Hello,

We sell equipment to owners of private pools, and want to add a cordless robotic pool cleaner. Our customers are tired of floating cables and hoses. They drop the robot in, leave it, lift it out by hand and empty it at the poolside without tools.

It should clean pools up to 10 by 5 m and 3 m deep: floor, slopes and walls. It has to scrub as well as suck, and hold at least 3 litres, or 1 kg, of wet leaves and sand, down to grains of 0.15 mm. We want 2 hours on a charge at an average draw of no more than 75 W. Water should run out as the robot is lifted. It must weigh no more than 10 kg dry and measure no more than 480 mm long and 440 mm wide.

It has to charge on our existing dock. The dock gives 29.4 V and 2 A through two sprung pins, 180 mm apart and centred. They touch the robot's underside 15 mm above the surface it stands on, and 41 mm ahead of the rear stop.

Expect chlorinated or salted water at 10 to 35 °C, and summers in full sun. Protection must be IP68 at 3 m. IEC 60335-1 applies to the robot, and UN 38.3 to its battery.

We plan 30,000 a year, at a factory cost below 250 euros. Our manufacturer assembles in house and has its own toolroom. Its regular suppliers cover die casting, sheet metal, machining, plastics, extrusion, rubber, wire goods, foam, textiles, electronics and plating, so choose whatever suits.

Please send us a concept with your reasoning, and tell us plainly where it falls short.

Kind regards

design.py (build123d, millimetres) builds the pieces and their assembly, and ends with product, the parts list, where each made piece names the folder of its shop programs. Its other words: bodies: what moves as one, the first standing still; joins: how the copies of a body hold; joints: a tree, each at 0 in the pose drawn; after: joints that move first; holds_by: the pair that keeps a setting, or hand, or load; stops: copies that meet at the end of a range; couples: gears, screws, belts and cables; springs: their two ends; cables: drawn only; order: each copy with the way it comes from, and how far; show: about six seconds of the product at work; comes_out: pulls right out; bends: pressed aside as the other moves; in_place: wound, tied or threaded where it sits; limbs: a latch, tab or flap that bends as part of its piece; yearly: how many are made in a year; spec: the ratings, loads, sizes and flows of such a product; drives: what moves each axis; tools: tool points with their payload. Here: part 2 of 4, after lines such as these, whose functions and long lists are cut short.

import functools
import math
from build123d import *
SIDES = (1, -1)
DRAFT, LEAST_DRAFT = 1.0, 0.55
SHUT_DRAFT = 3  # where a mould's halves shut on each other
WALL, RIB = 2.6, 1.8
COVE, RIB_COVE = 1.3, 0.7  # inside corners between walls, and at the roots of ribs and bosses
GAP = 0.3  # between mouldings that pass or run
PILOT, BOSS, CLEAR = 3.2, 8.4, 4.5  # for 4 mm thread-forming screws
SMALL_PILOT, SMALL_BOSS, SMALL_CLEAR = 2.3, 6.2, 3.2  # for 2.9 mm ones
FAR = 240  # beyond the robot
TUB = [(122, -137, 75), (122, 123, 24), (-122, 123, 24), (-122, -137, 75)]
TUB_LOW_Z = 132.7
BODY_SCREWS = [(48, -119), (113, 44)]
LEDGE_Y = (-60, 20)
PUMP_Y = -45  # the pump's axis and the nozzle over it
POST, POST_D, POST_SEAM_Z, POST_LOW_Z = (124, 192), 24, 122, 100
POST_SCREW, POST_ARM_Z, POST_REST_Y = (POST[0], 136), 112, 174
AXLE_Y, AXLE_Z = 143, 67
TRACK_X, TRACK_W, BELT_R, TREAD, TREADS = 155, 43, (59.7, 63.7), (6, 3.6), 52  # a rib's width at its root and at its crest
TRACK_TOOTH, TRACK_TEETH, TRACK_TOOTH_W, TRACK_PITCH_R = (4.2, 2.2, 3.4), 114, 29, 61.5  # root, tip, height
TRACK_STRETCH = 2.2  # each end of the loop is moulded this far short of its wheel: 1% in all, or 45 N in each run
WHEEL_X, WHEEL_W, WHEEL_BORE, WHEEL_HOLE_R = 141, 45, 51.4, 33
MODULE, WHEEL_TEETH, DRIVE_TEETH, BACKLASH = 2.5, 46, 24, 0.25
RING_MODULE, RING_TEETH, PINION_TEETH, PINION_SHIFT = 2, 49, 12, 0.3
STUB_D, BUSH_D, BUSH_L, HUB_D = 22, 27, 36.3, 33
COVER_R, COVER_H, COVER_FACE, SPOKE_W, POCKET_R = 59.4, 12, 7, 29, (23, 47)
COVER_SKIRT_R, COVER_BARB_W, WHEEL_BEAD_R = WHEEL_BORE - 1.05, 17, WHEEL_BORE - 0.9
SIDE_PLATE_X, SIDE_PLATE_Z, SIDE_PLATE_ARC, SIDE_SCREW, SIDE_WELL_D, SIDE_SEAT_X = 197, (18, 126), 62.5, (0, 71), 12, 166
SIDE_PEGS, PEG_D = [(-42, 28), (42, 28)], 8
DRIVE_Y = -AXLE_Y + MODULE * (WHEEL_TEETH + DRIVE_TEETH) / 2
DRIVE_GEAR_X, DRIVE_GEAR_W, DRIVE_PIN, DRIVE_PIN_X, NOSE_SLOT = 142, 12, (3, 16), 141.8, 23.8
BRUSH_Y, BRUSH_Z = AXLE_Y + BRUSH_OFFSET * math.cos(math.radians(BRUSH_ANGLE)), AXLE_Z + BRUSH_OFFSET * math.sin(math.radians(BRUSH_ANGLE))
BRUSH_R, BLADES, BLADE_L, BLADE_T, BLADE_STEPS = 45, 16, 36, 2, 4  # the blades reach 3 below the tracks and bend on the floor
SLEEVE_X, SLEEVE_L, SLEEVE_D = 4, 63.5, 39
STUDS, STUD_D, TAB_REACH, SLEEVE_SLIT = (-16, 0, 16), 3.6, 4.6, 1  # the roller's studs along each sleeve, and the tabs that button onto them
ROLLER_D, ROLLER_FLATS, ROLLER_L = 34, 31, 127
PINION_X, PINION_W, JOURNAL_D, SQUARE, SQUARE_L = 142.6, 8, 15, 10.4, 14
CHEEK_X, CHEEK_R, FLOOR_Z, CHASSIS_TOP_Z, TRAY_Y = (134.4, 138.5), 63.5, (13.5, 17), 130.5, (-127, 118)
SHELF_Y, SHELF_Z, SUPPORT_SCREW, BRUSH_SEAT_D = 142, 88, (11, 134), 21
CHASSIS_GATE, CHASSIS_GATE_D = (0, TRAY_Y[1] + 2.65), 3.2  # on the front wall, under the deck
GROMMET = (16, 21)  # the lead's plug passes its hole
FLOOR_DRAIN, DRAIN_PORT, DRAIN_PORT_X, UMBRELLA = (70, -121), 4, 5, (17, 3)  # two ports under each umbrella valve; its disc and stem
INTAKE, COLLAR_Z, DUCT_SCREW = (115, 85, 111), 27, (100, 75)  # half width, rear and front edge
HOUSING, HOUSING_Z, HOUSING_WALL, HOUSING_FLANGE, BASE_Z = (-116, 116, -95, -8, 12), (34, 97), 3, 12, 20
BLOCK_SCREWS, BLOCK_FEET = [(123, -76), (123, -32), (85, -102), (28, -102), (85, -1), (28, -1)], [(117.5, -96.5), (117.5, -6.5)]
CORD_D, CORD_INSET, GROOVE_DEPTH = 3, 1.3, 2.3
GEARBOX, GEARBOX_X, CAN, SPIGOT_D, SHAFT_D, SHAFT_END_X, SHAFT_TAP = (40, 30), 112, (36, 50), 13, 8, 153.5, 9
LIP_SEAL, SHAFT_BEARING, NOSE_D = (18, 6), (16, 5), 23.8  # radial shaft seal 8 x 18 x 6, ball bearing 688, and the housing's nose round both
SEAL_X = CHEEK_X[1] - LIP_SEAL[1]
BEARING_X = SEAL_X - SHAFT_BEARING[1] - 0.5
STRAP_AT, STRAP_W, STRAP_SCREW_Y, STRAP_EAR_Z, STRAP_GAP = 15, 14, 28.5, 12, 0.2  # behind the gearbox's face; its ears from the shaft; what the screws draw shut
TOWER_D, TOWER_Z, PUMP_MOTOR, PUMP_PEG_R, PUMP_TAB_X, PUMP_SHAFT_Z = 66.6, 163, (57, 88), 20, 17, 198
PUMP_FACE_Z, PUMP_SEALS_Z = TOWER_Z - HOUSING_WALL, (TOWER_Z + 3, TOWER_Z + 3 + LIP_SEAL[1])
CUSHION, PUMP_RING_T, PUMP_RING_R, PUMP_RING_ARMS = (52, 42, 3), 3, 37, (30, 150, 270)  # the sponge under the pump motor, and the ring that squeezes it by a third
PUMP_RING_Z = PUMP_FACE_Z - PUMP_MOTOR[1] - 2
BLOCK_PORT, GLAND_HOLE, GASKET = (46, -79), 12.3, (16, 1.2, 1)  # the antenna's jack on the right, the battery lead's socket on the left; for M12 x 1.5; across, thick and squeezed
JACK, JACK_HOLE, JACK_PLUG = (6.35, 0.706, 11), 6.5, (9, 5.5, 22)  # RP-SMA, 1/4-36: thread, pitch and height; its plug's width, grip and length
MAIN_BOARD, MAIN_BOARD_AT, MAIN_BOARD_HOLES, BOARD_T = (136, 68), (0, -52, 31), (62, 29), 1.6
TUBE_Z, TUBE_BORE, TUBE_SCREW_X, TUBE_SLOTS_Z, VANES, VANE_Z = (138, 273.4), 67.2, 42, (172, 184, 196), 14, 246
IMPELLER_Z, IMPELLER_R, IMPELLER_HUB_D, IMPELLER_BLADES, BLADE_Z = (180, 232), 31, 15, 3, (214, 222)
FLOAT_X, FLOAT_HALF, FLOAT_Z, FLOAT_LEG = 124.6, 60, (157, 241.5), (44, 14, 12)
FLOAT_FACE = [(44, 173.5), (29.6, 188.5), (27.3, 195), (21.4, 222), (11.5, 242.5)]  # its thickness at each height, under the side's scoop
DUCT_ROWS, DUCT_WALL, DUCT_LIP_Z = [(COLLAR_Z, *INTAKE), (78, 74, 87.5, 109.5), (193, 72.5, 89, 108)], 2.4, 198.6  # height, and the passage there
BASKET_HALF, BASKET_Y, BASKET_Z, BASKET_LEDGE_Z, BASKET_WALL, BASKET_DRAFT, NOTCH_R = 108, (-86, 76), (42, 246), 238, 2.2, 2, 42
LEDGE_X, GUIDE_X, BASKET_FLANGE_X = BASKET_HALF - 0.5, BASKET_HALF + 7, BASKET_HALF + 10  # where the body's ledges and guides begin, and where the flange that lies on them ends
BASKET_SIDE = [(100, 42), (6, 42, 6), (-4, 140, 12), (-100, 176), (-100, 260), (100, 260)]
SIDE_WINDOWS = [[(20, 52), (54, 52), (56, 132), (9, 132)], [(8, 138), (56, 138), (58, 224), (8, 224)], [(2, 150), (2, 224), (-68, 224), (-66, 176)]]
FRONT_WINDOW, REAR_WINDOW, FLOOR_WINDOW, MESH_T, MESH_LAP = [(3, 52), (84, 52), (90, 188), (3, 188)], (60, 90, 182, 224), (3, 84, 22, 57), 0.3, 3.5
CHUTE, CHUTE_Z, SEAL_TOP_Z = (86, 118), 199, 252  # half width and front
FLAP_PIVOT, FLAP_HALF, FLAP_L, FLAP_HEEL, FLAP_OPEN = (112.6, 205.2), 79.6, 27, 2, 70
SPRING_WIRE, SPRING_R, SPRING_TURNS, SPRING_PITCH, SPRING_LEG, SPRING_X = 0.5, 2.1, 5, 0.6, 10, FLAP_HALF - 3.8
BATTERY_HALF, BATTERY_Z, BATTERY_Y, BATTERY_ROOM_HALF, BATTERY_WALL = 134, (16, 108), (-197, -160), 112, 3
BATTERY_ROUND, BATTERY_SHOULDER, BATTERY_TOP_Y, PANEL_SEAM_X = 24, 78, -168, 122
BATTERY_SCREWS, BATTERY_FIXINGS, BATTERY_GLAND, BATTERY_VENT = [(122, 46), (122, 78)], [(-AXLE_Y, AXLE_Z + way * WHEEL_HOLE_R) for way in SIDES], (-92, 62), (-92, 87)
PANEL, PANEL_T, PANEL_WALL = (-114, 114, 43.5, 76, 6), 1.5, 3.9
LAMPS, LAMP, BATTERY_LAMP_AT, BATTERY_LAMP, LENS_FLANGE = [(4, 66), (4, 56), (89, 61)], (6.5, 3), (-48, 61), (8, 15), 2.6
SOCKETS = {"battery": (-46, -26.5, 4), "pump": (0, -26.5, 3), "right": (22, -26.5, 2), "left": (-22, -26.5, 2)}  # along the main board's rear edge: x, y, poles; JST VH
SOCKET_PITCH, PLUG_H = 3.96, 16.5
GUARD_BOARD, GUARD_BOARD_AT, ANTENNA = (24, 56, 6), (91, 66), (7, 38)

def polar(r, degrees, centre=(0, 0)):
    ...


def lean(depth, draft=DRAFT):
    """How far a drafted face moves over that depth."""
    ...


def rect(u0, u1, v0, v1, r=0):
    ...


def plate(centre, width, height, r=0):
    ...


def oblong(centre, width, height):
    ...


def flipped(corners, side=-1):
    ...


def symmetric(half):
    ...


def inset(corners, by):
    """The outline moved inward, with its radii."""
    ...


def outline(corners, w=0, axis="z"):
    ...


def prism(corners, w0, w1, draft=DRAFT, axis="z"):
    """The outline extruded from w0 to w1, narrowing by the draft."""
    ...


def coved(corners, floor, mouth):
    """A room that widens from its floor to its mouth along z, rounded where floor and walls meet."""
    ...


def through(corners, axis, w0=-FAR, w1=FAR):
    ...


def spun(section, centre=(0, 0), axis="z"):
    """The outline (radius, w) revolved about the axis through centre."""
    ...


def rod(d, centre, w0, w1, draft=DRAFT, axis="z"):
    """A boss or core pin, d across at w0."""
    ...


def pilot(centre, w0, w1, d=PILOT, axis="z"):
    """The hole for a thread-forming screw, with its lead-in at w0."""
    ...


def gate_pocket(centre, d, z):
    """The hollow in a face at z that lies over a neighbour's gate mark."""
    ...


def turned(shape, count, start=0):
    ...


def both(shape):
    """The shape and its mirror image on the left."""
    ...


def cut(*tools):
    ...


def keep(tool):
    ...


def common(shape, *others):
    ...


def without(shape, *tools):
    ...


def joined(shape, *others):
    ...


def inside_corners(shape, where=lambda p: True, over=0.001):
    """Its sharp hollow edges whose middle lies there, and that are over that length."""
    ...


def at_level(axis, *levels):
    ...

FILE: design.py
def make_post_foot():
    """The cup under the potted antenna, with its arm to the chassis; it floods and drains freely."""
    (x, y), r, seam, (screw_x, screw_y) = POST, POST_D / 2, POST_SEAM_Z, POST_SCREW
    arm = [(screw_x - 6, screw_y - 6, 3), (screw_x + 6, screw_y - 6, 3), (screw_x + 6, y - 4), (screw_x - 6, y - 4)]
    with BuildPart() as foot:
        add(spun([(0, POST_LOW_Z), (r - 5, POST_LOW_Z, 7), (r, seam - 6, 20), (r + 0.1, seam), (r - 2.45, seam), (r - 3.1, seam + 2), (0, seam + 2)], POST))
        add(prism(arm, POST_ARM_Z + 7, POST_ARM_Z))
        cut(spun([(0, POST_LOW_Z + 2.2), (r - 6.3, POST_LOW_Z + 2.2, 2), (r - 4.5, seam - 8), (r - 4.2, seam + 4), (0, seam + 4)], POST))
        cut(prism(rect(screw_x - 4.1, screw_x + 4.1, screw_y - 4.1, y - 34, 1.5), POST_ARM_Z + 8, POST_ARM_Z + 2.4), rod(CLEAR, POST_SCREW, POST_ARM_Z - 1, POST_ARM_Z + 4, 0))
        cut(prism(rect(screw_x - 2.4, screw_x + 2.4, y - 36, y - 4), seam + 4, POST_ARM_Z + 2.4))
        cut(rod(2, (x, y - ANTENNA[0] / 2 - 0.6), POST_LOW_Z + 5, POST_LOW_Z - 1))  # drain
    return foot.part


# ---------------------------------------------------------------- running gear
# Round pieces lie along their own z, which points outward on either side.


def teeth(module, count, z, tip, root, thick, shrink=0):
    """A gear's outline, with a tooth on +x: involute flanks from the radius root to tip, thick at the pitch circle."""
    pitch = module * count / 2
    base = pitch * math.cos(math.radians(20))
    involute = lambda r: math.tan(a := math.acos(min(base / r, 1))) - a
    half = lambda r: math.degrees((thick / 2 - shrink) / pitch + involute(pitch) - involute(r))
    low = max(root, base + 0.05)
    radii = [low, (low + tip) / 2, tip]
    edges = []
    for k in range(count):
        spot = lambda r, a: Vector(*polar(r - shrink, 360 * k / count + a), z)
        for way in (-1, 1):
            edges.append(Edge.make_three_point_arc(*[spot(r, way * half(r)) for r in radii[::-way]]))
            if way < 0:
                edges.append(Edge.make_line(spot(tip, -half(tip)), spot(tip, half(tip))))
        gap = [(low, half(low)), *[(root, half(low) + 0.6), (root, 360 / count - half(low) - 0.6)] * (low > root), (low, 360 / count - half(low))]
        edges += [Edge.make_line(spot(*a), spot(*b)) for a, b in zip(gap, gap[1:])]
    return Wire(edges)


def spur(module, count, z0, z1, shift=0, draft=0, inner=False):
    """A spur gear's blank, or the hollow of an inner gear."""
    pitch, thick = module * count / 2, module * (math.pi / 2 + 2 * shift * math.tan(math.radians(20)))
    sizes = (pitch + module * (1.25 + shift), pitch - module * (0.85 - shift), thick + BACKLASH) if inner else (pitch + module * (1 + shift), pitch - module * (1.25 - shift), thick - BACKLASH)
    if not draft:
        return Solid.extrude(Face(teeth(module, count, z0, *sizes)), (0, 0, z1 - z0))
    return Solid.make_loft([teeth(module, count, z0, *sizes), teeth(module, count, z1, *sizes, lean(z1 - z0, draft))], ruled=True)


def along_track(share, r):
    """The place at that share of the way round, r from the centres of its ends; its y points outward."""
    half, arc = AXLE_Y - TRACK_STRETCH, math.pi * TRACK_PITCH_R
    turn, s = divmod(share * 2 * (2 * half + arc), 2 * half + arc)
    on = Pos(half - s, r) if s < 2 * half else Pos(-half, 0) * Rot(0, 0, 180 * (s - 2 * half) / arc) * Pos(0, r)
    return Rot(0, 0, 180 * turn) * on


def make_track():
    """As it is moulded: shorter than the way round its wheels, onto which it is stretched."""
    inner, outer = BELT_R
    (root, crest), (foot, tip, high) = TREAD, TRACK_TOOTH
    rib = common(through([(-root / 2, -0.6), (root / 2, -0.6), (crest / 2, AXLE_Z - outer), (-crest / 2, AXLE_Z - outer)], "z", 0, TRACK_W),
                 through([(-1, 0), (4, 0), (4, TRACK_W - 7), (0.6, TRACK_W), (-1, TRACK_W)], "x"))
    tooth = through([(-foot / 2, 0.3), (foot / 2, 0.3), (tip / 2, -high), (-tip / 2, -high)], "z", 0, TRACK_TOOTH_W)
    with BuildPart() as track:
        with BuildSketch():
            SlotCenterToCenter(2 * (AXLE_Y - TRACK_STRETCH), 2 * outer)
            SlotCenterToCenter(2 * (AXLE_Y - TRACK_STRETCH), 2 * inner, mode=Mode.SUBTRACT)
        extrude(amount=TRACK_W)
        add([along_track((k + 0.2) / TREADS, outer) * rib for k in range(TREADS)])
        add([along_track((k + 0.5) / TRACK_TEETH, inner) * tooth for k in range(TRACK_TEETH)])
    return track.part


def make_wheel():
    """A toothed drum for track and drive gear, with the brush's ring gear on its inner side."""
    web, hub, bore = (10, 12.4), HUB_D / 2, BUSH_D / 2 + 0.12
    with BuildPart() as wheel:
        add(spur(MODULE, WHEEL_TEETH, 0, WHEEL_W, draft=LEAST_DRAFT).rotate(Axis.Z, 90))
        cut(spur(RING_MODULE, RING_TEETH, 2, web[0], PINION_SHIFT, inner=True), rod(105, (0, 0), 0, 2, 3))
        cut(spun([(0, web[1]), (WHEEL_BORE - 0.3, web[1]), (WHEEL_BORE, WHEEL_W - 3.8), (WHEEL_BEAD_R, WHEEL_W - 3.8), (WHEEL_BEAD_R, WHEEL_W - 2.8), (WHEEL_BORE + 0.2, WHEEL_W), (0, WHEEL_W)]))
        add(spun([(0, 0), (hub - 0.2, 0), (hub, web[0]), (hub, web[1]), (hub - 0.25, BUSH_L - GAP), (0, BUSH_L - GAP)]))
        fillet(inside_corners(wheel.part, lambda p: at_level("z", web[1])(p) or math.hypot(p.X, p.Y) < hub + 1), COVE)
        add(turned(prism(rect(hub - 1, WHEEL_BORE + 0.5, -RIB / 2, RIB / 2), web[1] - 1, BUSH_L - 6, LEAST_DRAFT), 6))
        fillet(inside_corners(wheel.part, lambda p: web[0] + 1 < p.Z < BUSH_L and math.hypot(p.X, p.Y) < WHEEL_BORE + 0.5), RIB_COVE)
        cut(spun([(0, 0), (bore - lean(BUSH_L, LEAST_DRAFT), 0), (bore, BUSH_L - 1), (bore + 0.5, BUSH_L - GAP), (0, BUSH_L - GAP)]))
        cut(*turned(rod(9, (WHEEL_HOLE_R, 0), web[0] - 1, web[1] + 1, 0), 6, 30))
    return wheel.part


def make_bush():
    """Screwed onto the stub, with two pegs between its ribs."""
    r, inner, taper = BUSH_D / 2, STUB_D / 2 + 0.06, lean(BUSH_L, LEAST_DRAFT)
    with BuildPart() as bush:
        with BuildSketch(Plane.XZ):
            Polygon((inner + 0.4, 0), (r - taper - 0.4, 0), (r - taper, 0.8), (r, BUSH_L), (r + 4, BUSH_L), (r + 3.9, BUSH_L + WALL), (CLEAR / 2, BUSH_L + WALL),
                    (CLEAR / 2, BUSH_L), (inner - taper, BUSH_L), (inner, 0.8), align=None)
        revolve(axis=Axis.Z)
        add(turned(rod(3.6, (6.1, 0), BUSH_L + 1, BUSH_L - 3), 2, 45))
    return bush.part


def cover_pocket(more=0):
    """One of the three hollows between the spokes."""
    inner, outer = POCKET_R
    corner = math.degrees(math.asin(SPOKE_W / 2 / outer))
    apex = SPOKE_W / 2 / math.sin(math.radians(60))
    return inset([(apex, 0, inner - apex + 14), (*polar(outer + 3, corner - 60), 2), (outer * 1.42, 0, outer - 1), (*polar(outer + 3, 60 - corner), 2)], -more)


def cover_openings():
    """A slot in each spoke, and a window over the barb at its end."""
    r, wider = COVER_SKIRT_R, lean(COVER_H + 3.9, SHUT_DRAFT)
    window = common(spun([(r - 0.05, -3.9), (r + 1.05, -3.9), (r + 1.05 + wider, COVER_H), (r - 0.3, COVER_H)]), prism(plate((r, 0), 20, COVER_BARB_W + 0.1), -3.9, COVER_H, -SHUT_DRAFT))
    return [*turned(prism(rect(21, 44, -2, 2, 1), COVER_FACE + 3, 2, SHUT_DRAFT), 3, 90), *turned(window, 3, 90)]


def make_wheel_cover():
    r, top, skirt, face = COVER_R, COVER_H, COVER_SKIRT_R, COVER_FACE
    barb = common(spun([(skirt - 1, -3.9), (WHEEL_BEAD_R + 0.8, -3.9), (WHEEL_BEAD_R + 0.75, -4.4), (skirt - 0.6, -6.9), (skirt - 1, -6.9)]), through(plate((skirt, 0), 20, COVER_BARB_W), "z"))
    with BuildPart() as cover:
        add(spun([(0, face + 1.5), (3, face + 1.5, 2), (4.4, face + 2.1, 1), (10, face + 1.8, 1), (10.6, face + 0.6), (13, face + 0.6), (13.6, face + 1.8, 1), (50, face - 1), (51, face + 1.6, 0.8), (53.5, face + 1.6), (54.2, top, 1.2), (r - 0.2, top, 1.5), (r, 0),
                  (r - 1.9, 0), (r - 2.1, top - 2.2), (55.9, top - 2.2), (55.2, face - 0.6), (52.6, face - 0.6), (skirt + 0.1, face - 3.4), (skirt, -4.6), (skirt - 0.5, -7),
                  (skirt - 1.6, -7), (skirt - 1.9, face - 3.2), (15, face - 0.6), (13, face - 1.3), (10, face - 1.3), (8, face - 0.2), (0, face - 0.4)]))
        add(turned(common(prism(cover_pocket(2.6), face + 2, -1, 8), spun([(0, -2), (skirt - 1.25, -2), (skirt - 1.25, face - 2), (13, face + 0.4), (0, face + 0.4)])), 3, 30))
        fillet(inside_corners(cover.part, lambda p: 14 < math.hypot(p.X, p.Y) < skirt - 1 and p.Z < face - 0.5), RIB_COVE)
        add(turned(barb, 3, 90))
        cut(*turned(common(prism(cover_pocket(), face + 3, 1, 8), rod(2 * POCKET_R[1], (0, 0), face + 3, 0, 3)), 3, 30), *cover_openings())
        fillet(inside_corners(cover.part, at_level("z", 1)), RIB_COVE)
    return cover.part


def make_side_plate():
    back, seat = WHEEL_X + WHEEL_W + 1, SIDE_SEAT_X
    form = lambda less, half: without(prism(inset(rect(-half, half, *SIDE_PLATE_Z), less), back, SIDE_PLATE_X - less, DRAFT, "x"),
                                      *[rod(2 * (SIDE_PLATE_ARC + less), (s * AXLE_Y, AXLE_Z), back - 1, SIDE_PLATE_X + 1, -DRAFT, "x") for s in SIDES])
    with BuildPart() as side:
        add(form(0, 112))
        chamfer(side.edges().group_by(Axis.X)[-1], 1.2)
        cut(form(2.4, 109.5))
        add(rod(SIDE_WELL_D + 4, SIDE_SCREW, SIDE_PLATE_X - 1, seat, DRAFT, "x"))
        add([rod(PEG_D + 0.6, spot, SIDE_PLATE_X - 1, seat - 5, LEAST_DRAFT, "x") for spot in SIDE_PEGS])
        cut(rod(SIDE_WELL_D, SIDE_SCREW, SIDE_PLATE_X, seat + WALL, DRAFT, "x"), rod(CLEAR, SIDE_SCREW, seat - 1, seat + 4, 0, "x"),
            *[rod(PEG_D - 3.2, spot, seat - 5, SIDE_PLATE_X - 2.4, LEAST_DRAFT, "x") for spot in SIDE_PEGS])
        fillet(inside_corners(side.part), COVE)
    return side.part


def sleeve_seam():
    """Between the sleeve's two ends, whose tabs mesh, and the hole in each tab, which is stretched over its stud."""
    half, reach, step = SLEEVE_L / 2 + 1, TAB_REACH, (STUDS[1] - STUDS[0]) / 2
    line = [(reach, -half), (reach, -step), (-reach, -step), (-reach, step), (reach, step), (reach, half)]
    ends = [*line, (-9, half), (-9, -half)]
    span = (ROLLER_FLATS / 2 - 1, SLEEVE_D / 2 + 1)
    slit = without(through(inset(ends, -SLEEVE_SLIT / 2), "y", *span), through(inset(ends, SLEEVE_SLIT / 2), "y", *span))
    return [common(slit, through(plate((0, 0), 14, SLEEVE_L), "y")), *[rod(STUD_D - 0.4, (0, z), *span, 0, "y") for z in STUDS]]


def make_brush_sleeve():
    """Soft blades, each row a step further along than the last. It opens along its seam and wraps round the roller, so it is changed without tools."""
    r, half, step = SLEEVE_D / 2, SLEEVE_L / 2, (SLEEVE_L - BLADE_L - 1) / (BLADE_STEPS - 1)
    with BuildPart() as sleeve:
        add(rod(SLEEVE_D, (0, 0), -half, half, 0))
        for row in [row for row in range(BLADES) if row != BLADES / 4]:
            z = -half + 0.5 + step * (row % BLADE_STEPS)
            blade = [(r - 1, -half), (r + 5, -half), *[(r + 5, z - 2)] * (row % BLADE_STEPS > 0), (BRUSH_R, z + 1, 1.5), (BRUSH_R, z + BLADE_L - 1, 1.5), *[(r + 5, z + BLADE_L + 2)] * (row % BLADE_STEPS < BLADE_STEPS - 1), (r + 5, half), (r - 1, half)]
            add(through(blade, "y", -BLADE_T / 2, BLADE_T / 2).rotate(Axis.Z, 360 * row / BLADES))
        cut(roller_section(-half, half, 0), *sleeve_seam())
    return sleeve.part


def roller_section(z0, z1, less):
    return common(rod(ROLLER_D - less, (0, 0), z0, z1, 0), through(plate((0, 0), 50, ROLLER_FLATS - less), "z", z0, z1))


def make_drive_gear():
    """Driven by the cross pin of the gearmotor's shaft."""
    rim, hub, end, (d, length) = MODULE * (DRIVE_TEETH / 2 - 1.25) - 2.6, 7, SHAFT_END_X - DRIVE_GEAR_X, DRIVE_PIN
    with BuildPart() as gear:
        add(spur(MODULE, DRIVE_TEETH, 0, DRIVE_GEAR_W, draft=LEAST_DRAFT).rotate(Axis.Z, 90))
        cut(rod(2 * rim, (0, 0), 0, 4.6), rod(2 * rim, (0, 0), DRIVE_GEAR_W, 7.4))
        add([spun([(0, -2), (hub - 0.1, -2), (hub, 4.6), (hub, 7.4), (hub - 0.1, end + WALL), (0, end + WALL)]), prism(plate((0, 0), d + 5, length + 5, 2), 5, -2)])
        cut(spun([(0, -2), (4.7, -2), (SHAFT_D / 2 + 0.16, -1.4), (SHAFT_D / 2 + 0.02, end), (0, end)]), prism(plate((0, 0), d + 0.2, length + 0.8, 0.5), -2, 4.6, LEAST_DRAFT), rod(CLEAR, (0, 0), end - 1, end + 4, 0))
    return gear.part


def flatted(d, z0, z1):
    """A motor shaft's end, with its flat."""
    return common(rod(d, (0, 0), z0, z1, 0), through(rect(-d, d / 2 - 1, -d, d), "z", z0, z1))


def shaft_seat(mouth, floor):
    """The bore for a flatted shaft end: it tapers in from a lead-in at the mouth, and fits over its last 2.5 mm."""
    d, fit, draft = SHAFT_D + 0.02, floor - 2.5, 0.7
    wide = d + 2 * lean(fit - mouth, draft)
    return [flatted(d, fit, floor), common(rod(wide, (0, 0), mouth, fit, draft), prism(rect(-d, wide / 2 - 1, -d, d), mouth, fit, draft)), spun([(0, mouth), (4.7, mouth), (3, mouth + 1.7), (0, mouth + 1.7)])]


def stud_spots():
    return [SLEEVE_L * (k + 0.5) + z for k in (0, 1) for z in STUDS]


def make_roller():
    """A ribbed skeleton between the bearing's cup and the pinion's socket."""
    socket = ROLLER_L - SQUARE_L
    with BuildPart() as roller:
        for way in SIDES:
            add([prism(plate((0, z), 60, 2.4), 0, way * 17, LEAST_DRAFT, "y") for z in (1.2, SLEEVE_L, ROLLER_L - 1.2, *stud_spots())])
            add(prism(rect(-1.1, 1.1, 1, ROLLER_L - 1), 0, way * 17, LEAST_DRAFT, "y"))
        add(through(plate((0, 0), 40, WALL), "z", 0, ROLLER_L))
        keep(roller_section(0, ROLLER_L, -0.1))
        stud, neck = STUD_D / 2, SLEEVE_D / 2
        add([spun([(0, 0), (stud + 0.25, 0), (stud, ROLLER_FLATS / 2 - 1), (stud, neck), (stud + 0.16, neck), (stud + 0.15, neck + 0.6), (stud - 0.6, neck + 1.8), (0, neck + 1.8)], (0, z), "y") for z in stud_spots()])
        add([spun([(0, 0), (13.5, 0), (13.5, 10.4), (0, 11.4)]), spun([(0, socket - 19), (BOSS / 2, socket - 18.6), (BOSS / 2, socket - 2.9), (8.5, socket - 2.5), (8.5, ROLLER_L), (0, ROLLER_L)])])
        cut(spun([(0, 0), (11.4, 0), (10.97, 0.5), (10.97, 7), (9.4, 7), (9.3, 8.5), (0, 8.5)]))
        cut(prism(plate((0, 0), SQUARE + 0.15, SQUARE + 0.15, 1), ROLLER_L, socket, LEAST_DRAFT), pilot((0, 0), socket, socket - 16))
    return roller.part


def make_pinion():
    """From the roller's end outward."""
    start = PINION_X - SLEEVE_X - ROLLER_L
    with BuildPart() as pinion:
        add(spur(RING_MODULE, PINION_TEETH, start, start + PINION_W, PINION_SHIFT))
        add(spun([(0, 0), (JOURNAL_D / 2 - 0.5, 0), (JOURNAL_D / 2 - 0.09, 0.6), (JOURNAL_D / 2, start - 2), (8.6, start - 2), (8.7, start), (0, start)]))
        add(prism(plate((0, 0), SQUARE, SQUARE, 1.2), 0, -SQUARE_L, LEAST_DRAFT))
        cut(spun([(0, -SQUARE_L), (CLEAR / 2, -SQUARE_L), (CLEAR / 2 + 0.15, 2), (4.3, 2), (4.5, start), (6.8, start + 1.5), (6.9, start + PINION_W), (0, start + PINION_W)]))
    return pinion.part


def make_brush_bearing():
    """Pressed into the cheek from outside, and shut in by the pinion's shoulder."""
    r, bore = BRUSH_SEAT_D / 2 + 0.04, JOURNAL_D / 2 + 0.12
    with BuildPart() as bearing:
        with BuildSketch(Plane.XZ):
            Polygon((bore - 0.06, -6), (r - 0.5, -6), (r - lean(5, LEAST_DRAFT), -5), (r, 0), (13, 0), (12.95, 1.4), (bore + 0.5, 1.4), (bore, 0.9), align=None)
        revolve(axis=Axis.Z)
    return bearing.part


def make_centre_support():
    """Carries the inner bearings of both brush halves."""
    top, axis, (screw_x, screw_y) = SHELF_Z + WALL, (BRUSH_Y, BRUSH_Z), SUPPORT_SCREW
    arm = [(SHELF_Y + 0.5, top + 3), (SHELF_Y + 0.5, 70, 10), (BRUSH_Y - 15, BRUSH_Z - 17, 15), (BRUSH_Y + 20, BRUSH_Z - 17, 16), (BRUSH_Y + 14, BRUSH_Z + 24, 20), (SHELF_Y + 12, top + 3)]
    with BuildPart() as support:
        for side in SIDES:
            add(prism(arm, 0, side * 1.7, DRAFT, "x"))
            add(prism([(screw_y - 6, top), (SHELF_Y + 10, top), (SHELF_Y + 10, top + 3), (screw_y - 6, top + 3)], 0, side * (screw_x + 5), LEAST_DRAFT, "x"))
            add(spun([(0, 0), (6, 0), (6, side * SLEEVE_X), (4.02, side * SLEEVE_X), (4.02, side * (SLEEVE_X + 6.5)), (3.5, side * (SLEEVE_X + 7)), (0, side * (SLEEVE_X + 7))], axis, "x"))
        cut(*both(rod(4.2, axis, SLEEVE_X + 7, 1.2, DRAFT, "x")))
        cut(*both(through([(screw_x - CLEAR / 2, screw_y - CLEAR / 2, 2.1), (screw_x + 6, screw_y - CLEAR / 2 - 0.2), (screw_x + 6, screw_y + CLEAR / 2 + 0.2), (screw_x - CLEAR / 2, screw_y + CLEAR / 2, 2.1)], "z", top - 1, top + 4)))
    return support.part


# ---------------------------------------------------------------- chassis


def rear_wall_y(z, inside=False):
    """The chassis' rear wall leans back by its draft."""
    return TRAY_Y[0] - (0 if inside else 3.3) - lean(z - FLOOR_Z[1], LEAST_DRAFT)


def chassis_rooms():
    """Tray, underside, battery bay, and the brush's bay under and over its shelf."""
    x, (rear, front), top = CHEEK_X[0], TRAY_Y, CHASSIS_TOP_Z + 0.5
    shelf, r = SHELF_Z + WALL, COVE + 0.4
    bay = rect(-x, x, front + 4.6, FAR, r)
    ahead = symmetric([(x + lean(2, LEAST_DRAFT), SHELF_Z - 2), (x, SHELF_Z), (x, shelf), (x + lean(2, LEAST_DRAFT), shelf + 2)])
    return [coved(rect(-x, x, rear, front, r), FLOOR_Z[1], top), prism(rect(-x, x, rear - 7, front + 8), FLOOR_Z[0], -5, -LEAST_DRAFT),
            prism(rect(-x, x, -FAR, rear_wall_y(top), r), top, -5, -LEAST_DRAFT), coved(bay, SHELF_Z, -5), coved(bay, shelf, top), through(ahead, "y", SHELF_Y, FAR)]


def tower_plans():
    """The towers under the body's screws stand against the rear and side walls."""
    (rear_x, rear), (side_x, side) = BODY_SCREWS
    return [rect(rear_x - 9, rear_x + 9, TRAY_Y[0] - 3.2, rear + 8, 1), rect(side_x - 8, CHEEK_X[0] + 3.4, side - 9, side + 9, 1)]


def tower_hollows():
    return [one for plan in tower_plans() for one in both(prism(inset(plan, 2.8), FLOOR_Z[0] - 1, 111, LEAST_DRAFT))]


def chassis_side():
    """The right wall's outer face: wheel guards, stubs, and the posts for the side plate."""
    face, end, ends = CHEEK_X[1], WHEEL_X + BUSH_L, []
    for way in SIDES:
        axle = (way * AXLE_Y, AXLE_Z)
        guard = spun([(CHEEK_R - 2.8, face - 1), (CHEEK_R - 0.15, face - 1), (CHEEK_R - 0.35, TRACK_X - 0.6, 0.8), (CHEEK_R - 2.5, TRACK_X - 0.6)], axle, "x")
        ends.append(common(guard, prism(flipped(rect(AXLE_Y - 25, FAR, -10, 150), way), face - 2, TRACK_X, DRAFT, "x")))
        stub = spun([(0, face - 1), (HUB_D / 2, face - 1), (HUB_D / 2 - 0.1, WHEEL_X - GAP), (HUB_D / 2 - 2.2, WHEEL_X - GAP), (HUB_D / 2 - 2.3, face - 0.5), (STUB_D / 2 + 0.03, face - 0.5),
                     (STUB_D / 2 - lean(BUSH_L, LEAST_DRAFT), end - 0.6), (STUB_D / 2 - 0.9, end), (0, end)], axle, "x")
        ends.append(without(stub, pilot(axle, end, face + 2, PILOT + 0.1, "x")))
    ends += [rod(BOSS + 0.6, SIDE_SCREW, face - 1, SIDE_SEAT_X, LEAST_DRAFT, "x"), *[rod(PEG_D + 5, spot, face - 1, SIDE_SEAT_X, LEAST_DRAFT, "x") for spot in SIDE_PEGS]]
    ends += [prism(rib, face - 1, TRACK_X - 2, LEAST_DRAFT, "x") for rib in (rect(-30, 84, 112, 114.2), rect(-84, 84, 27, 29.2), rect(-1.1, 1.1, 28, 113), rect(56, 58.2, 28, 113))]
    return ends

def chassis_side_holes():
    face, end, holes = CHEEK_X[1], WHEEL_X + BUSH_L, []
    for way in SIDES:
        axle = (way * AXLE_Y, AXLE_Z)
        ring_ = spun([(3.7, end), (STUB_D / 2 - 2.5, end), (STUB_D / 2 - 2.9, face - 0.5), (4.1, face - 0.5)], axle, "x")
        holes += [without(ring_, *[prism(plate(axle, *size), face - 1, end + 1, LEAST_DRAFT, "x") for size in ((30, 2), (2, 30))])]
    half = NOSE_SLOT / 2
    slot = [(DRIVE_Y - half + 0.1, AXLE_Z - half, half - 0.3), (DRIVE_Y + half - 0.1, AXLE_Z - half, half - 0.3), (DRIVE_Y + half + 0.8, 135), (DRIVE_Y - half - 0.8, 135)]
    return [*holes, prism(slot, 133, face + 1, -DRAFT, "x"), rod(BRUSH_SEAT_D, (BRUSH_Y, BRUSH_Z), 133, face + 1, 0, "x"), pilot(SIDE_SCREW, SIDE_SEAT_X, face, PILOT, "x"),
            *[rod(PEG_D + 0.35, spot, SIDE_SEAT_X, face, LEAST_DRAFT, "x") for spot in SIDE_PEGS], *[rod(CLEAR, spot, 133, face + 1, -DRAFT, "x") for spot in BATTERY_FIXINGS]]


def make_chassis():
    (low, floor), (half, mouth_rear, mouth_front), seat = FLOOR_Z, INTAKE, HOUSING_Z[0] - GROOVE_DEPTH - WALL
    mouth, shelf = rect(-half, half, mouth_rear, mouth_front, 5), SHELF_Z + WALL
    pairs = lambda make, spots: [one for spot in spots for one in both(make(spot))]
    with BuildPart() as chassis:
        wall = joined(*[rod(2 * CHEEK_R, (way * AXLE_Y, AXLE_Z), 133, CHEEK_X[1], DRAFT, "x") for way in SIDES], prism(rect(-AXLE_Y, AXLE_Y, low - 1, CHASSIS_TOP_Z - 0.1), 133, CHEEK_X[1], DRAFT, "x"))
        add([*both(wall), through(rect(-134, 134, -135, SHELF_Y + 1), "z", low - 1, CHASSIS_TOP_Z - 0.3)])
        cut(*chassis_rooms())
        add([one for part in chassis_side() for one in both(part)])
        fillet(inside_corners(chassis.part, lambda p: abs(p.X) > CHEEK_X[1] - 0.01 and (abs(p.Y) < 100 or math.hypot(abs(p.Y) - AXLE_Y, p.Z - AXLE_Z) < CHEEK_R - 2)), RIB_COVE)
        # intake collar, floor ribs, feet of the motor block, towers for the body, bosses, and the rest under the post's arm
        add([prism(inset(mouth, -WALL), floor - 1, COLLAR_Z), *[prism(rect(-135, 135, y - 1, y + 1), floor - 1, floor + 7) for y in (14, 58)],
             *pairs(lambda spot: rod(BOSS + 0.4, spot, floor - 1, seat), BLOCK_FEET), *pairs(lambda spot: rod(BOSS + 0.4, spot, floor - 1, COLLAR_Z), [DUCT_SCREW]),
             *pairs(lambda plan: prism(plan, floor - 1, 114, LEAST_DRAFT), tower_plans()), *pairs(lambda spot: rod(BOSS, spot, 113, CHASSIS_TOP_Z), BODY_SCREWS),
             *both(rod(BOSS, SUPPORT_SCREW, SHELF_Z + 1, SHELF_Z - 10)), rod(BOSS + 0.4, POST_SCREW, shelf - 1, POST_ARM_Z),
             prism(rect(POST[0] - 6, CHEEK_X[0] + 2, POST_REST_Y - 1.4, POST_REST_Y + 1.4), shelf, POST_ARM_Z, LEAST_DRAFT)])
        fillet(inside_corners(chassis.part, lambda p: abs(p.X) < CHEEK_X[0] - 2 and p.Y < SHELF_Y and at_level("z", floor, SHELF_Z, shelf)(p)), RIB_COVE)
        cut(prism(mouth, COLLAR_Z + 0.1, low - 1, -DRAFT), *tower_hollows(),
            *pairs(lambda spot: pilot(spot, CHASSIS_TOP_Z, 114), BODY_SCREWS), *pairs(lambda spot: pilot(spot, seat, low + 1.5), BLOCK_FEET), *both(pilot(DUCT_SCREW, COLLAR_Z, low + 1.5)),
            *both(pilot(SUPPORT_SCREW, shelf, SHELF_Z - 8.5)), pilot(POST_SCREW, POST_ARM_Z, shelf),
            prism(rect(POST_SCREW[0] - 2.5, POST_SCREW[0] + 2.5, TRAY_Y[1] - 2, TRAY_Y[1] + 7), POST_ARM_Z + 5, 135, -3),
            *[one for hole in chassis_side_holes() for one in both(hole)], rod(GROMMET[0], BATTERY_GLAND, TRAY_Y[0] + 1, TRAY_Y[0] - 6, -LEAST_DRAFT, "y"),
            *[one for dx, d in ((-DRAIN_PORT_X, DRAIN_PORT), (0, UMBRELLA[1]), (DRAIN_PORT_X, DRAIN_PORT)) for one in both(rod(d, (FLOOR_DRAIN[0] + dx, FLOOR_DRAIN[1]), low - 1, floor + 1, -DRAFT))])
    return chassis.part


def make_deck():
    """Shuts the gap between chassis and tub, and the slots over the motor block's noses, so that the pump draws through the intake."""
    top, low, ((rear_x, rear), (side_x, side)) = TUB_LOW_Z, CHASSIS_TOP_Z, BODY_SCREWS
    half, front = TUB[1][0] - 1.4, TUB[1][1] - 1.4
    with BuildPart() as deck:
        add(prism(rect(-CHEEK_X[1], CHEEK_X[1], TUB[0][1] - 3, front + 5.4, 2), top, low))
        cut(prism(symmetric([(half, TRAY_Y[0] - 1, TUB[0][2] - 7), (half, TRAY_Y[1] - 0.6, 19)]), top, low, -DRAFT))
        add([one for ear in (rect(rear_x - 8, rear_x + 8, -134, rear + 7, 3), rect(side_x - 7, 127, side - 8, side + 8, 3)) for one in both(prism(ear, top, low))])
        tongue = prism(rect(CHEEK_X[1] - 3.1, CHEEK_X[1] - 0.4, DRIVE_Y - NOSE_SLOT / 2 - 0.3, DRIVE_Y + NOSE_SLOT / 2 + 0.3), top - 1, AXLE_Z + 6, LEAST_DRAFT)
        add(both(without(tongue, rod(NOSE_SLOT, (DRIVE_Y, AXLE_Z), CHEEK_X[0], CHEEK_X[1], 0, "x"))))
        # lands on the chassis' rear and front walls, clear of its gate mark, and a rib under the tub's rear edge
        x, wall = CHEEK_X[0] - 1.4, rear_wall_y(low)
        add([prism(rect(-x, x, wall - 1.5, TRAY_Y[0] - 1.3), top - 1, low - 0.3), *both(prism(rect(4, x, TRAY_Y[1] + 1.2, TRAY_Y[1] + 4), top - 1, low - 0.3))])
        add(prism(rect(-x + 1, x - 1, wall - 2.9, wall - 0.8), top - 1, low - 9, LEAST_DRAFT))
        fillet(inside_corners(deck.part, lambda p: p.Y < wall - 0.5, over=x), RIB_COVE)
        cut(gate_pocket(CHASSIS_GATE, CHASSIS_GATE_D, low), *[one for spot in BODY_SCREWS for one in both(rod(CLEAR, spot, low - 1, top + 1, 0))])
    return deck.part




def housing_room():
    return prism(inset(rect(*HOUSING), HOUSING_WALL), HOUSING_Z[0], HOUSING_Z[1] - HOUSING_WALL)


def strap_screws():
    return [(GEARBOX_X - STRAP_AT, DRIVE_Y + way * STRAP_SCREW_Y) for way in SIDES]


def pump_ring_screws():
    return [polar(PUMP_RING_R, angle, (0, PUMP_Y)) for angle in PUMP_RING_ARMS]


def nose_bore():
    """From the gearbox's spigot outward: the seats of the bearing and of the seal."""
    (seal_d, seal_w), spigot, bearing = LIP_SEAL, SPIGOT_D / 2 + 0.05, SHAFT_BEARING[0] / 2 - 0.04
    return spun([(0, GEARBOX_X - 1), (spigot, GEARBOX_X - 1), (spigot, GEARBOX_X + 4.5), (spigot + 0.2, BEARING_X), (bearing, BEARING_X), (bearing, SEAL_X - 0.4), (bearing + 0.4, SEAL_X),
                 (seal_d / 2, SEAL_X), (seal_d / 2, SEAL_X + seal_w - 0.4), (seal_d / 2 + 0.4, SEAL_X + seal_w), (0, SEAL_X + seal_w)], (DRIVE_Y, AXLE_Z), "x")


def make_motor_housing():
    """No screw passes its wall: the motors hang on blind bosses."""
    (low, top), wall, axis, drive = HOUSING_Z, HOUSING_WALL, (0, PUMP_Y), (DRIVE_Y, AXLE_Z)
    (seal_d, seal_w), box, boss, mouth = LIP_SEAL, GEARBOX[0], (TUBE_SCREW_X, PUMP_Y), PUMP_SEALS_Z[1] + LIP_SEAL[1]
    hangers = [*[(spot, AXLE_Z + STRAP_EAR_Z) for spot in mirrored(strap_screws())], *[(spot, PUMP_RING_Z) for spot in pump_ring_screws()]]
    with BuildPart() as housing:
        add(prism(rect(*HOUSING), low, top))
        fillet(housing.edges().group_by(Axis.Z)[-1], COVE + wall)
        add([prism(inset(rect(*HOUSING), -HOUSING_FLANGE), low, low + wall), rod(TOWER_D, axis, top - 1, TOWER_Z, LEAST_DRAFT), rod(NOSE_D, axis, TOWER_Z - 1, mouth),
             *both(rod(NOSE_D, drive, GEARBOX_X + 2, SEAL_X + seal_w, LEAST_DRAFT, "x")),
             *both(spun([(0, top - 1), (5.5, top - 1), (5.1, 121), (BOSS / 2, 124), (BOSS / 2 - 0.15, TUBE_Z[0]), (0, TUBE_Z[0])], boss))])
        cut(housing_room(), rod(TOWER_D - 2 * wall, axis, top - wall - 1, PUMP_FACE_Z, LEAST_DRAFT), *both(rod(6, boss, top - wall - 1, 120, LEAST_DRAFT)))
        fillet(inside_corners(housing.part), COVE)
        add(both(prism(rect(DRIVE_Y - 1.2, DRIVE_Y + 1.2, low + 1, AXLE_Z - 8), GEARBOX_X + 2, BEARING_X, DRAFT, "x")))
        cut(*both(pilot(boss, TUBE_Z[0], 122.5)))
        # cradles for the gearboxes, bosses for their straps and the pump's ring, and two pegs that take the pump motor's torque
        for x in (GEARBOX_X - STRAP_AT + way * (STRAP_W / 2 + 2) for way in SIDES):
            cradle = prism(rect(x - 1.2, x + 1.2, HOUSING[2] + 2.5, HOUSING[3] - 2.5), top - 2, AXLE_Z - 10, LEAST_DRAFT)
            add(both(without(cradle, prism(plate((x, DRIVE_Y), 10, box + 0.1), AXLE_Z + box / 2, 50, -LEAST_DRAFT))))
        add([rod(BOSS + 0.3, spot, top - 1, end, LEAST_DRAFT) for spot, end in hangers])
        fillet(inside_corners(housing.part, lambda p: abs(p.X) < GEARBOX_X and p.Z > AXLE_Z + box / 2 + 1), RIB_COVE)
        add([spun([(0, PUMP_FACE_Z + 1), (1.95, PUMP_FACE_Z + 1), (1.85, PUMP_FACE_Z - 4), (1.3, PUMP_FACE_Z - 5), (0, PUMP_FACE_Z - 5)], (0, PUMP_Y + way * PUMP_PEG_R)) for way in SIDES])
        seat = [(0, PUMP_FACE_Z - 1), (SPIGOT_D / 2 + 0.05, PUMP_FACE_Z - 1), (SPIGOT_D / 2 + 0.05, PUMP_SEALS_Z[0]), (seal_d / 2, PUMP_SEALS_Z[0]), (seal_d / 2, mouth - 0.4), (seal_d / 2 + 0.4, mouth), (0, mouth)]
        cut(spun(seat, axis), *both(nose_bore()), *[pilot(spot, end, top - wall - 0.5) for spot, end in hangers],
            *[rod(d, spot, top - wall - 1, top + 1, 0) for d, spot in zip((JACK_HOLE, GLAND_HOLE), mirrored([BLOCK_PORT]))],
            *[one for spot in BLOCK_SCREWS + BLOCK_FEET for one in both(rod(CLEAR, spot, low - 1, low + wall + 1, 0))])
    return housing.part


def strap_line():
    """The right half of the strap's upper side, about the gearmotor's shaft."""
    half, ear = GEARBOX[0] / 2, STRAP_EAR_Z - STRAP_GAP
    return [(half + 0.1, -half), (half + 0.1 + lean(half + ear, SHUT_DRAFT), ear), (STRAP_SCREW_Y + 5, ear)]


def make_gearbox_strap():
    """Clamps a gearbox up into its cradles; the lip on its tongue keeps the gearbox's face against the wall. That face is at x = 0."""
    (corner, floor), (leg, ear), (end, _) = line = strap_line()
    back = -GEARBOX[1] - 0.1
    hat = symmetric([*line, (end - 0.1, ear - 3), (leg + WALL - GAP, ear - 3), (corner + WALL, floor - WALL)])
    with BuildPart() as strap:
        add(common(through(hat, "x"), prism(plate((-STRAP_AT, 0), STRAP_W, 80), ear, floor - 3, LEAST_DRAFT)))
        add([prism(rect(back - 2.2, -STRAP_AT, -9, 9), floor, floor - WALL), prism(rect(back - 2.2, back, -9, 9), floor, floor + 1.7)])
        cut(*[rod(CLEAR, (-STRAP_AT, way * STRAP_SCREW_Y), ear - 4, ear + 1, 0) for way in SIDES])
    return strap.part


def make_pump_ring():
    """Holds the pump motor up in its tower, and centres its lower end. Its upper face is at z = 0."""
    r, (outer, inner, _) = PUMP_MOTOR[0] / 2 + 0.1, CUSHION
    arm = prism([(inner / 2 + 1, -4.5), (PUMP_RING_R + 4.5, -4.5, 4), (PUMP_RING_R + 4.5, 4.5, 4), (inner / 2 + 1, 4.5)], 0, -PUMP_RING_T)
    pad = common(through([(r, 0), (r + 0.1, 6), (r + 1, 8), (r + 2.4, 8), (r + 2.6, 0)], "y"), prism(plate((r, 0), 10, 7), 0, 8))
    with BuildPart() as ring_:
        add([rod(outer + 2, (0, 0), 0, -PUMP_RING_T), *[one.rotate(Axis.Z, angle) for one in (arm, pad) for angle in PUMP_RING_ARMS]])
        cut(rod(inner, (0, 0), 0, -PUMP_RING_T, -DRAFT), *[rod(CLEAR, polar(PUMP_RING_R, angle), -PUMP_RING_T - 1, 1, 0) for angle in PUMP_RING_ARMS])
    return ring_.part


def band(path, outer, inner, w0, w1, axis="z", draft=DRAFT):
    """A rib along a closed path, between two distances inside it."""
    return without(prism(inset(path, outer), w0, w1, draft, axis), prism(inset(path, inner), w0, w1, -draft, axis))


def make_motor_base():
    path, face, floor = rect(*HOUSING), HOUSING_Z[0], BASE_Z + HOUSING_WALL
    groove = face - GROOVE_DEPTH
    (bx, by, bz), (hx, hy) = MAIN_BOARD_AT, MAIN_BOARD_HOLES
    pairs = lambda make, spots: [one for spot in spots for one in both(make(spot))]
    with BuildPart() as base:
        add([prism(inset(path, -HOUSING_FLANGE), groove, groove - WALL), prism(inset(path, 2.6), groove - 1, BASE_Z)])
        add([band(path, CORD_INSET - 4, CORD_INSET - 2, groove, face), band(path, CORD_INSET + 2, CORD_INSET + 4, groove, face + 2.5)])
        add([*pairs(lambda spot: spun([(0, BASE_Z), (BOSS / 2 - 0.2, BASE_Z), (BOSS / 2, groove - 1), (BOSS / 2 - 0.1, face), (0, face)], spot), BLOCK_SCREWS),
             *pairs(lambda spot: rod(BOSS, spot, groove - 1, face), BLOCK_FEET)])
        cut(prism(inset(path, CORD_INSET + 4), groove + 0.01, floor))
        # the board's bosses
        holes = [(bx + hx, by + s * hy) for s in SIDES]
        add(pairs(lambda spot: rod(SMALL_BOSS + 0.3, spot, floor - 1, bz), holes))
        cut(*pairs(lambda spot: pilot(spot, bz, floor - 0.8, SMALL_PILOT), holes), *pairs(lambda spot: pilot(spot, face, BASE_Z + 1.5), BLOCK_SCREWS),
            *pairs(lambda spot: rod(CLEAR, spot, groove - WALL - 1, face + 1, 0), BLOCK_FEET))
    return base.part


def make_main_board():
    (hx, hy) = MAIN_BOARD_HOLES
    with BuildPart() as board:
        with BuildSketch():
            Rectangle(*MAIN_BOARD)
            with GridLocations(2 * hx, 2 * hy, 2, 2):
                Circle(SMALL_CLEAR / 2, mode=Mode.SUBTRACT)
            with Locations(*[(x + SOCKET_PITCH * (k - (poles - 1) / 2), y) for x, y, poles in SOCKETS.values() for k in range(poles)]):
                Circle(0.85, mode=Mode.SUBTRACT)
        extrude(amount=BOARD_T)
    return board.part


# ---------------------------------------------------------------- the water's way


def blade_section(r, low=None):
    """An impeller blade where it crosses the radius r; with low, all that lies under its middle down to there."""
    (z0, z1), half = BLADE_Z, 3.5 + r * 0.53
    rise, mid, t = (z1 - z0) / 2 * (1 - r / 110), (z0 + z1) / 2, 0.6
    if low is None:
        return outline([(-half, mid + rise + t), (0, mid + 0.6), (half, mid - rise + t), (half, mid - rise - t), (0, mid - 2.2), (-half, mid + rise - t)], r, "x")
    return outline([(-half - 0.3, mid + rise), (0, mid - 0.8), (half + 0.3, mid - rise), (half + 0.3 + lean(mid - rise - low, SHUT_DRAFT), low), (-half - 0.3 - lean(mid + rise - low, SHUT_DRAFT), low)], r, "x")


def under_blades():
    low, top = BLADE_Z[0] - 5, BLADE_Z[1]
    under = Solid.make_loft([blade_section(r, low) for r in (3, IMPELLER_R + 3)], ruled=True)
    return turned(common(under, rod(2 * IMPELLER_R + 0.6, (0, 0), top, low, -SHUT_DRAFT)), IMPELLER_BLADES)


def make_impeller():
    """A three-bladed propeller on the pump motor's flat."""
    (low, top), r, root = IMPELLER_Z, IMPELLER_HUB_D / 2, BLADE_Z[0]
    blade = common(Solid.make_loft([blade_section(2), blade_section(IMPELLER_R + 1)], ruled=True), rod(2 * IMPELLER_R, (0, 0), low, top, 0))
    with BuildPart() as impeller:
        add(spun([(0, low), (r - 0.9, low), (r, root), (r - 0.7, top), (0, top)]))
        add([*turned(blade, IMPELLER_BLADES), *[common(rod(2 * r, (0, 0), root, top, -2), under) for under in under_blades()]])
        cut(*shaft_seat(low, PUMP_SHAFT_Z), rod(CLEAR, (0, 0), PUMP_SHAFT_Z - 1, PUMP_SHAFT_Z + 4, 0), rod(10.2, (0, 0), top, PUMP_SHAFT_Z + 3, 1.5))
    return impeller.part


def tube_bore():
    return rod(TUBE_BORE, (0, 0), *TUBE_Z)


def tube_slots():
    return [prism(plate((s * 14, z), 24, 8, 2), 10, 60, -DRAFT, "x") for s in SIDES for z in TUBE_SLOTS_Z]


def make_outlet_tube():
    """Slots take the water in; the vanes take the swirl out."""
    low, top = TUBE_Z
    with BuildPart() as tube:
        add([rod(TUBE_BORE + 5.8, (0, 0), low, top, LEAST_DRAFT), prism(plate((0, 0), 2 * TUBE_SCREW_X + 12, 14, 5), low, low + 3), rod(78, (0, 0), low, low + 3)])
        cut(tube_bore(), *[one for slot in tube_slots() for one in both(slot)], *both(rod(CLEAR, (TUBE_SCREW_X, 0), low - 1, low + 4, 0)))
        add([*turned(prism(rect(4, TUBE_BORE / 2 - 1, -0.8, 0.8), top, VANE_Z, LEAST_DRAFT), VANES), rod(13, (0, 0), top, VANE_Z - 2)])
        cut(rod(8, (0, 0), top, VANE_Z))
    return tube.part


def make_float():
    """A wedge of foam high in the body's double wall, on two legs. It leaves the robot 5 N heavy in water, and keeps it upright. Its back is at x = 0."""
    (low, top), wide, (leg_y, leg_w, leg_t) = FLOAT_Z, FLOAT_FACE[0][0], FLOAT_LEG
    with BuildPart() as foam:
        add(prism(rect(-FLOAT_HALF, FLOAT_HALF, low, top, 4), 0, wide + 1, 2, "x"))
        keep(through([(-1, low - 1), (wide, low - 1), *FLOAT_FACE, (-1, top + 1)], "y"))
        add([prism(rect(way * leg_y - leg_w / 2, way * leg_y + leg_w / 2, TUB_LOW_Z, low + 8, 3), 0, leg_t, 2, "x") for way in SIDES])
    return foam.part


def make_inlet_duct():
    form = lambda more: Solid.make_loft([outline(inset(rect(-half, half, rear, front, 5), -more), z) for z, half, rear, front in DUCT_ROWS], ruled=True)
    (x, y), (half, rear, front) = DUCT_SCREW, INTAKE
    flange = symmetric([(x - 12, rear - 5), (x - 6, y - 6, 4), (x + 6, y - 6, 4), (x + 12, rear - 5), (half + 6, rear - 5, 5), (half + 6, front + 5, 5)])
    with BuildPart() as duct:
        add([form(DUCT_WALL), prism(flange, COLLAR_Z, COLLAR_Z + WALL)])
        cut(form(0), *both(rod(CLEAR, DUCT_SCREW, COLLAR_Z - 1, COLLAR_Z + 4, 0)))
    return duct.part


def duct_mouth(more=0):
    _, half, rear, front = DUCT_ROWS[-1]
    return inset(rect(-half, half, rear, front, 5), -more)


def make_duct_seal():
    """A collar that grips the duct's mouth, and a lip that the basket's bead bends down by 1.5."""
    top = DUCT_ROWS[-1][0]
    lip = without(prism(duct_mouth(6.6), top + 1.2, DUCT_LIP_Z, 45), prism(duct_mouth(5.2), top + 1.2, DUCT_LIP_Z, 45))
    collar = without(prism(duct_mouth(DUCT_WALL + 1.8), top, top - 8), prism(duct_mouth(DUCT_WALL - 0.3), top, top - 8, -LEAST_DRAFT))
    with BuildPart() as seal:
        add([band(duct_mouth(), -6.6, 0, top, top + 1.2, draft=0), lip, collar])
    return seal.part


def basket_plan(less=0):
    (rear, front), r = BASKET_Y, NOTCH_R
    return inset(symmetric([(BASKET_HALF, front, 14), (BASKET_HALF, rear, 14), (r + 2, rear, 11.5), (r, PUMP_Y + r, r - 14)]), less)


def basket_form(less=0):
    return common(prism(basket_plan(less), BASKET_Z[1], BASKET_Z[0] - 2, BASKET_DRAFT), through(inset(BASKET_SIDE, less), "x"))


def basket_windows():
    """The windows of the right side, the front and the rear."""
    return ([prism([(*c, 3) for c in window], 90, 135, -DRAFT, "x") for window in SIDE_WINDOWS], both(prism([(*c, 3) for c in FRONT_WINDOW], 60, 80, -DRAFT, "y")),
            both(prism(rect(*REAR_WINDOW, 3), -76, -100, -DRAFT, "y")))


def make_basket():
    """A frame, moulded over the rims of its six mesh panels."""
    (half, front), (low, top), wall, (pivot_y, pivot_z) = CHUTE, BASKET_Z, BASKET_WALL, FLAP_PIVOT
    sides, fronts, rears = basket_windows()
    with BuildPart() as basket:
        add([basket_form(), prism(rect(-half, half, 60, front, 3), top - 2.4, CHUTE_Z)])
        flange = prism(rect(BASKET_Y[0] + 16, BASKET_Y[1] - 42, BASKET_LEDGE_Z, BASKET_LEDGE_Z + 2.4), BASKET_HALF - 1, BASKET_FLANGE_X, LEAST_DRAFT, "x")
        add(both(flange.fillet(2, flange.edges().group_by(Axis.X)[-1].filter_by(Axis.Z))))
        cut(basket_form(wall), prism(rect(-half + wall, half - wall, 60, front - wall, 1), top - 2.4, CHUTE_Z + wall), prism(rect(-half, half, 60, 90), top - 2.4, top + 1, 0))
        cut(*[one for window in sides for one in both(window)], *fronts, *rears, *both(prism(rect(*FLOOR_WINDOW, 3), low - 1, low + 4, 0)),
            prism(duct_mouth(), CHUTE_Z - 1, CHUTE_Z + 4, 0))
        cut(*basket_meshes())
        add(band(duct_mouth(), -3.7, -2.3, CHUTE_Z + 0.5, DUCT_LIP_Z - 1.6))  # the bead on the duct's seal
        cut(*[one for y in LEDGE_Y for one in both(through(rect(GUIDE_X, 120, y - 0.85, y + 0.85), "z", BASKET_LEDGE_Z - 1, BASKET_LEDGE_Z + 3))])  # ride on the body's guides
        # saddles for the flap's pins
        saddle = prism(rect(FLAP_HALF + 0.4, half - 1.5, pivot_y - 4.5, front - 1.5), CHUTE_Z + 1, pivot_z + 2)
        add(both(without(saddle, through([(pivot_y - 1.75, pivot_z - 1.6, 1.6), (pivot_y + 1.75, pivot_z - 1.6, 1.6), (pivot_y + 1.9, pivot_z + 3), (pivot_y - 1.9, pivot_z + 3)], "x", FLAP_HALF, half - wall - 0.7))))
    return basket.part


def make_basket_handle():
    """Shuts the chute, keeps the flap's pins in their saddles and stops the flap."""
    (half, front), top, (pivot_y, pivot_z) = CHUTE, BASKET_Z[1], FLAP_PIVOT
    bar = rect(-half + 3, half - 3, 91, front - 3, 4)
    stop_y, stop_z = polar(CHUTE_Z + BASKET_WALL + 1.6 - pivot_z, 90 - FLAP_OPEN, polar(20, 180 - FLAP_OPEN, FLAP_PIVOT))
    with BuildPart() as handle:
        add([prism(rect(-half + 0.1, half - 0.1, BASKET_Y[1] - BASKET_WALL, front, 1), top - 2.4, top), prism(bar, top - 1, top + 9, 3)])
        fillet(handle.edges().group_by(Axis.Z)[-1], 2)
        cut(prism(inset(bar, 2.2), top - 2.4, top + 6.8, 3))
        add(both(prism(rect(FLAP_HALF + 1.3, half - BASKET_WALL - 0.4, pivot_y - 2.6, pivot_y + 2.6), top - 1, pivot_z + 2.1, LEAST_DRAFT)))
        add(prism(rect(-4, 4, stop_y, stop_y + 1.6), stop_z, top + 7.5, -LEAST_DRAFT))
    return handle.part


def make_basket_seal():
    """A channel that grips the basket's rim, and a thin lip that the lid's rib bends down."""
    top, plan, wall = BASKET_Z[1], basket_plan, BASKET_WALL
    lip = without(prism(plan(-1.6), top + 1, SEAL_TOP_Z, 45), prism(plan(-0.3), top + 1, SEAL_TOP_Z, 45))
    inner = without(prism(plan(wall - 0.3), top, top - 4, BASKET_DRAFT), prism(plan(wall + 1.5), top, top - 4, DRAFT))
    outer = without(prism(plan(-1.6), top, top - 4, 3), prism(plan(0.3), top, top - 4, BASKET_DRAFT), through(rect(-CHUTE[0] - 0.4, CHUTE[0] + 0.4, 60, 90), "z", top - 5, top + 1))
    with BuildPart() as seal:
        add([band(plan(), -1.6, wall + 1.5, top, top + 1, draft=0), lip, inner, outer])
    return seal.part


def make_inlet_flap():
    """About its pivot."""
    seat = CHUTE_Z + BASKET_WALL - FLAP_PIVOT[1]
    with BuildPart() as flap:
        add(prism(rect(-FLAP_HALF, FLAP_HALF, -FLAP_L, -FLAP_HEEL - 0.8, 1), seat, seat + 1.6))
        add(through([(-FLAP_HEEL - 2.2, seat), (-FLAP_HEEL, seat), (1.2, 0), (-1.6, 0)], "x", -FLAP_HALF + 1, SPRING_X - 0.7))
        add(rod(3, (0, 0), -FLAP_HALF - 3, FLAP_HALF + 3, 0, "x"))
    return flap.part


def make_flap_spring():
    """A torsion spring on the flap's pin: one leg lies on the flap, the other stands against the chute."""
    turns = SPRING_TURNS + 0.25
    with BuildPart() as spring:
        with BuildLine() as wire:
            coil = Helix(SPRING_PITCH, SPRING_PITCH * turns, SPRING_R)
            Spline((SPRING_R, -SPRING_LEG, 0), coil @ 0, tangents=((0, 1, 0), coil % 0))
            Spline(coil @ 1, coil @ 1 - (SPRING_LEG, 0, 0), tangents=(coil % 1, (-1, 0, 0)))
        with BuildSketch(Plane((SPRING_R, -SPRING_LEG, 0), z_dir=(0, 1, 0))):
            Circle(SPRING_WIRE / 2)
        sweep(path=wire.wire())
    return spring.part


def mesh_outlines():
    """Side, front, rear and floor panel, each flat: across, and up the basket's wall."""
    lap, slope = -MESH_LAP, 1 / math.cos(math.radians(BASKET_DRAFT))
    low, high, rear = SIDE_WINDOWS
    side = [*low[:2], high[2], *rear[2:], rear[0], low[3]]
    return [inset([(u, v * up) for u, v, *_ in shape], lap) for shape, up in ((side, slope), (symmetric(FRONT_WINDOW[1:3]), slope), (rect(*REAR_WINDOW), slope), (rect(-FLOOR_WINDOW[1], *FLOOR_WINDOW[1:]), 1))]


def mesh(which):
    with BuildPart() as panel:
        with BuildSketch():
            Polygon(*[c[:2] for c in mesh_outlines()[which]], align=None)
        extrude(amount=MESH_T, dir=(0, 0, 1))
    return panel.part


def make_side_mesh():
    return mesh(0)


def make_front_mesh():
    return mesh(1)


def make_rear_mesh():
    return mesh(2)


def make_floor_mesh():
    return mesh(3)


def mesh_places():
    """For the side, front, rear and floor panels, each flush with the basket's inside."""
    return ([on_basket((side * BASKET_HALF, 0, 0), AHEAD, (-side, 0, 0)) for side in SIDES], [on_basket((0, BASKET_Y[1], 0), (1, 0, 0), BACK)],
            [on_basket((0, BASKET_Y[0], 0), (side, 0, 0), AHEAD) for side in SIDES], [Pos(0, 0, BASKET_Z[0] + BASKET_WALL - MESH_T)])


def basket_meshes():
    return [place * through([c[:2] for c in shape], "z", 0, MESH_T) for shape, places in zip(mesh_outlines(), mesh_places()) for place in places]


# ---------------------------------------------------------------- battery block


def battery_side(less=0):
    """The case in the side view, or the room in it."""
    (low, top), (rear, rim) = BATTERY_Z, BATTERY_Y
    shape = inset([(rim + 10, low - lean(10)), (rear, low + lean(rim - rear), BATTERY_ROUND), (rear, BATTERY_SHOULDER, 4), (BATTERY_TOP_Y, top - lean(rim - BATTERY_TOP_Y), 6), (rim + 10, top + lean(10))], less)
    return through([(max(y, rear + PANEL_WALL) if less else y, z, r) for y, z, r in shape], "x")


def battery_rim():
    return rect(-BATTERY_ROOM_HALF, BATTERY_ROOM_HALF, *BATTERY_Z, 8)


def lamp_outlines():
    return [*[oblong(spot, *LAMP) for spot in LAMPS], plate(BATTERY_LAMP_AT, *BATTERY_LAMP, 1)]
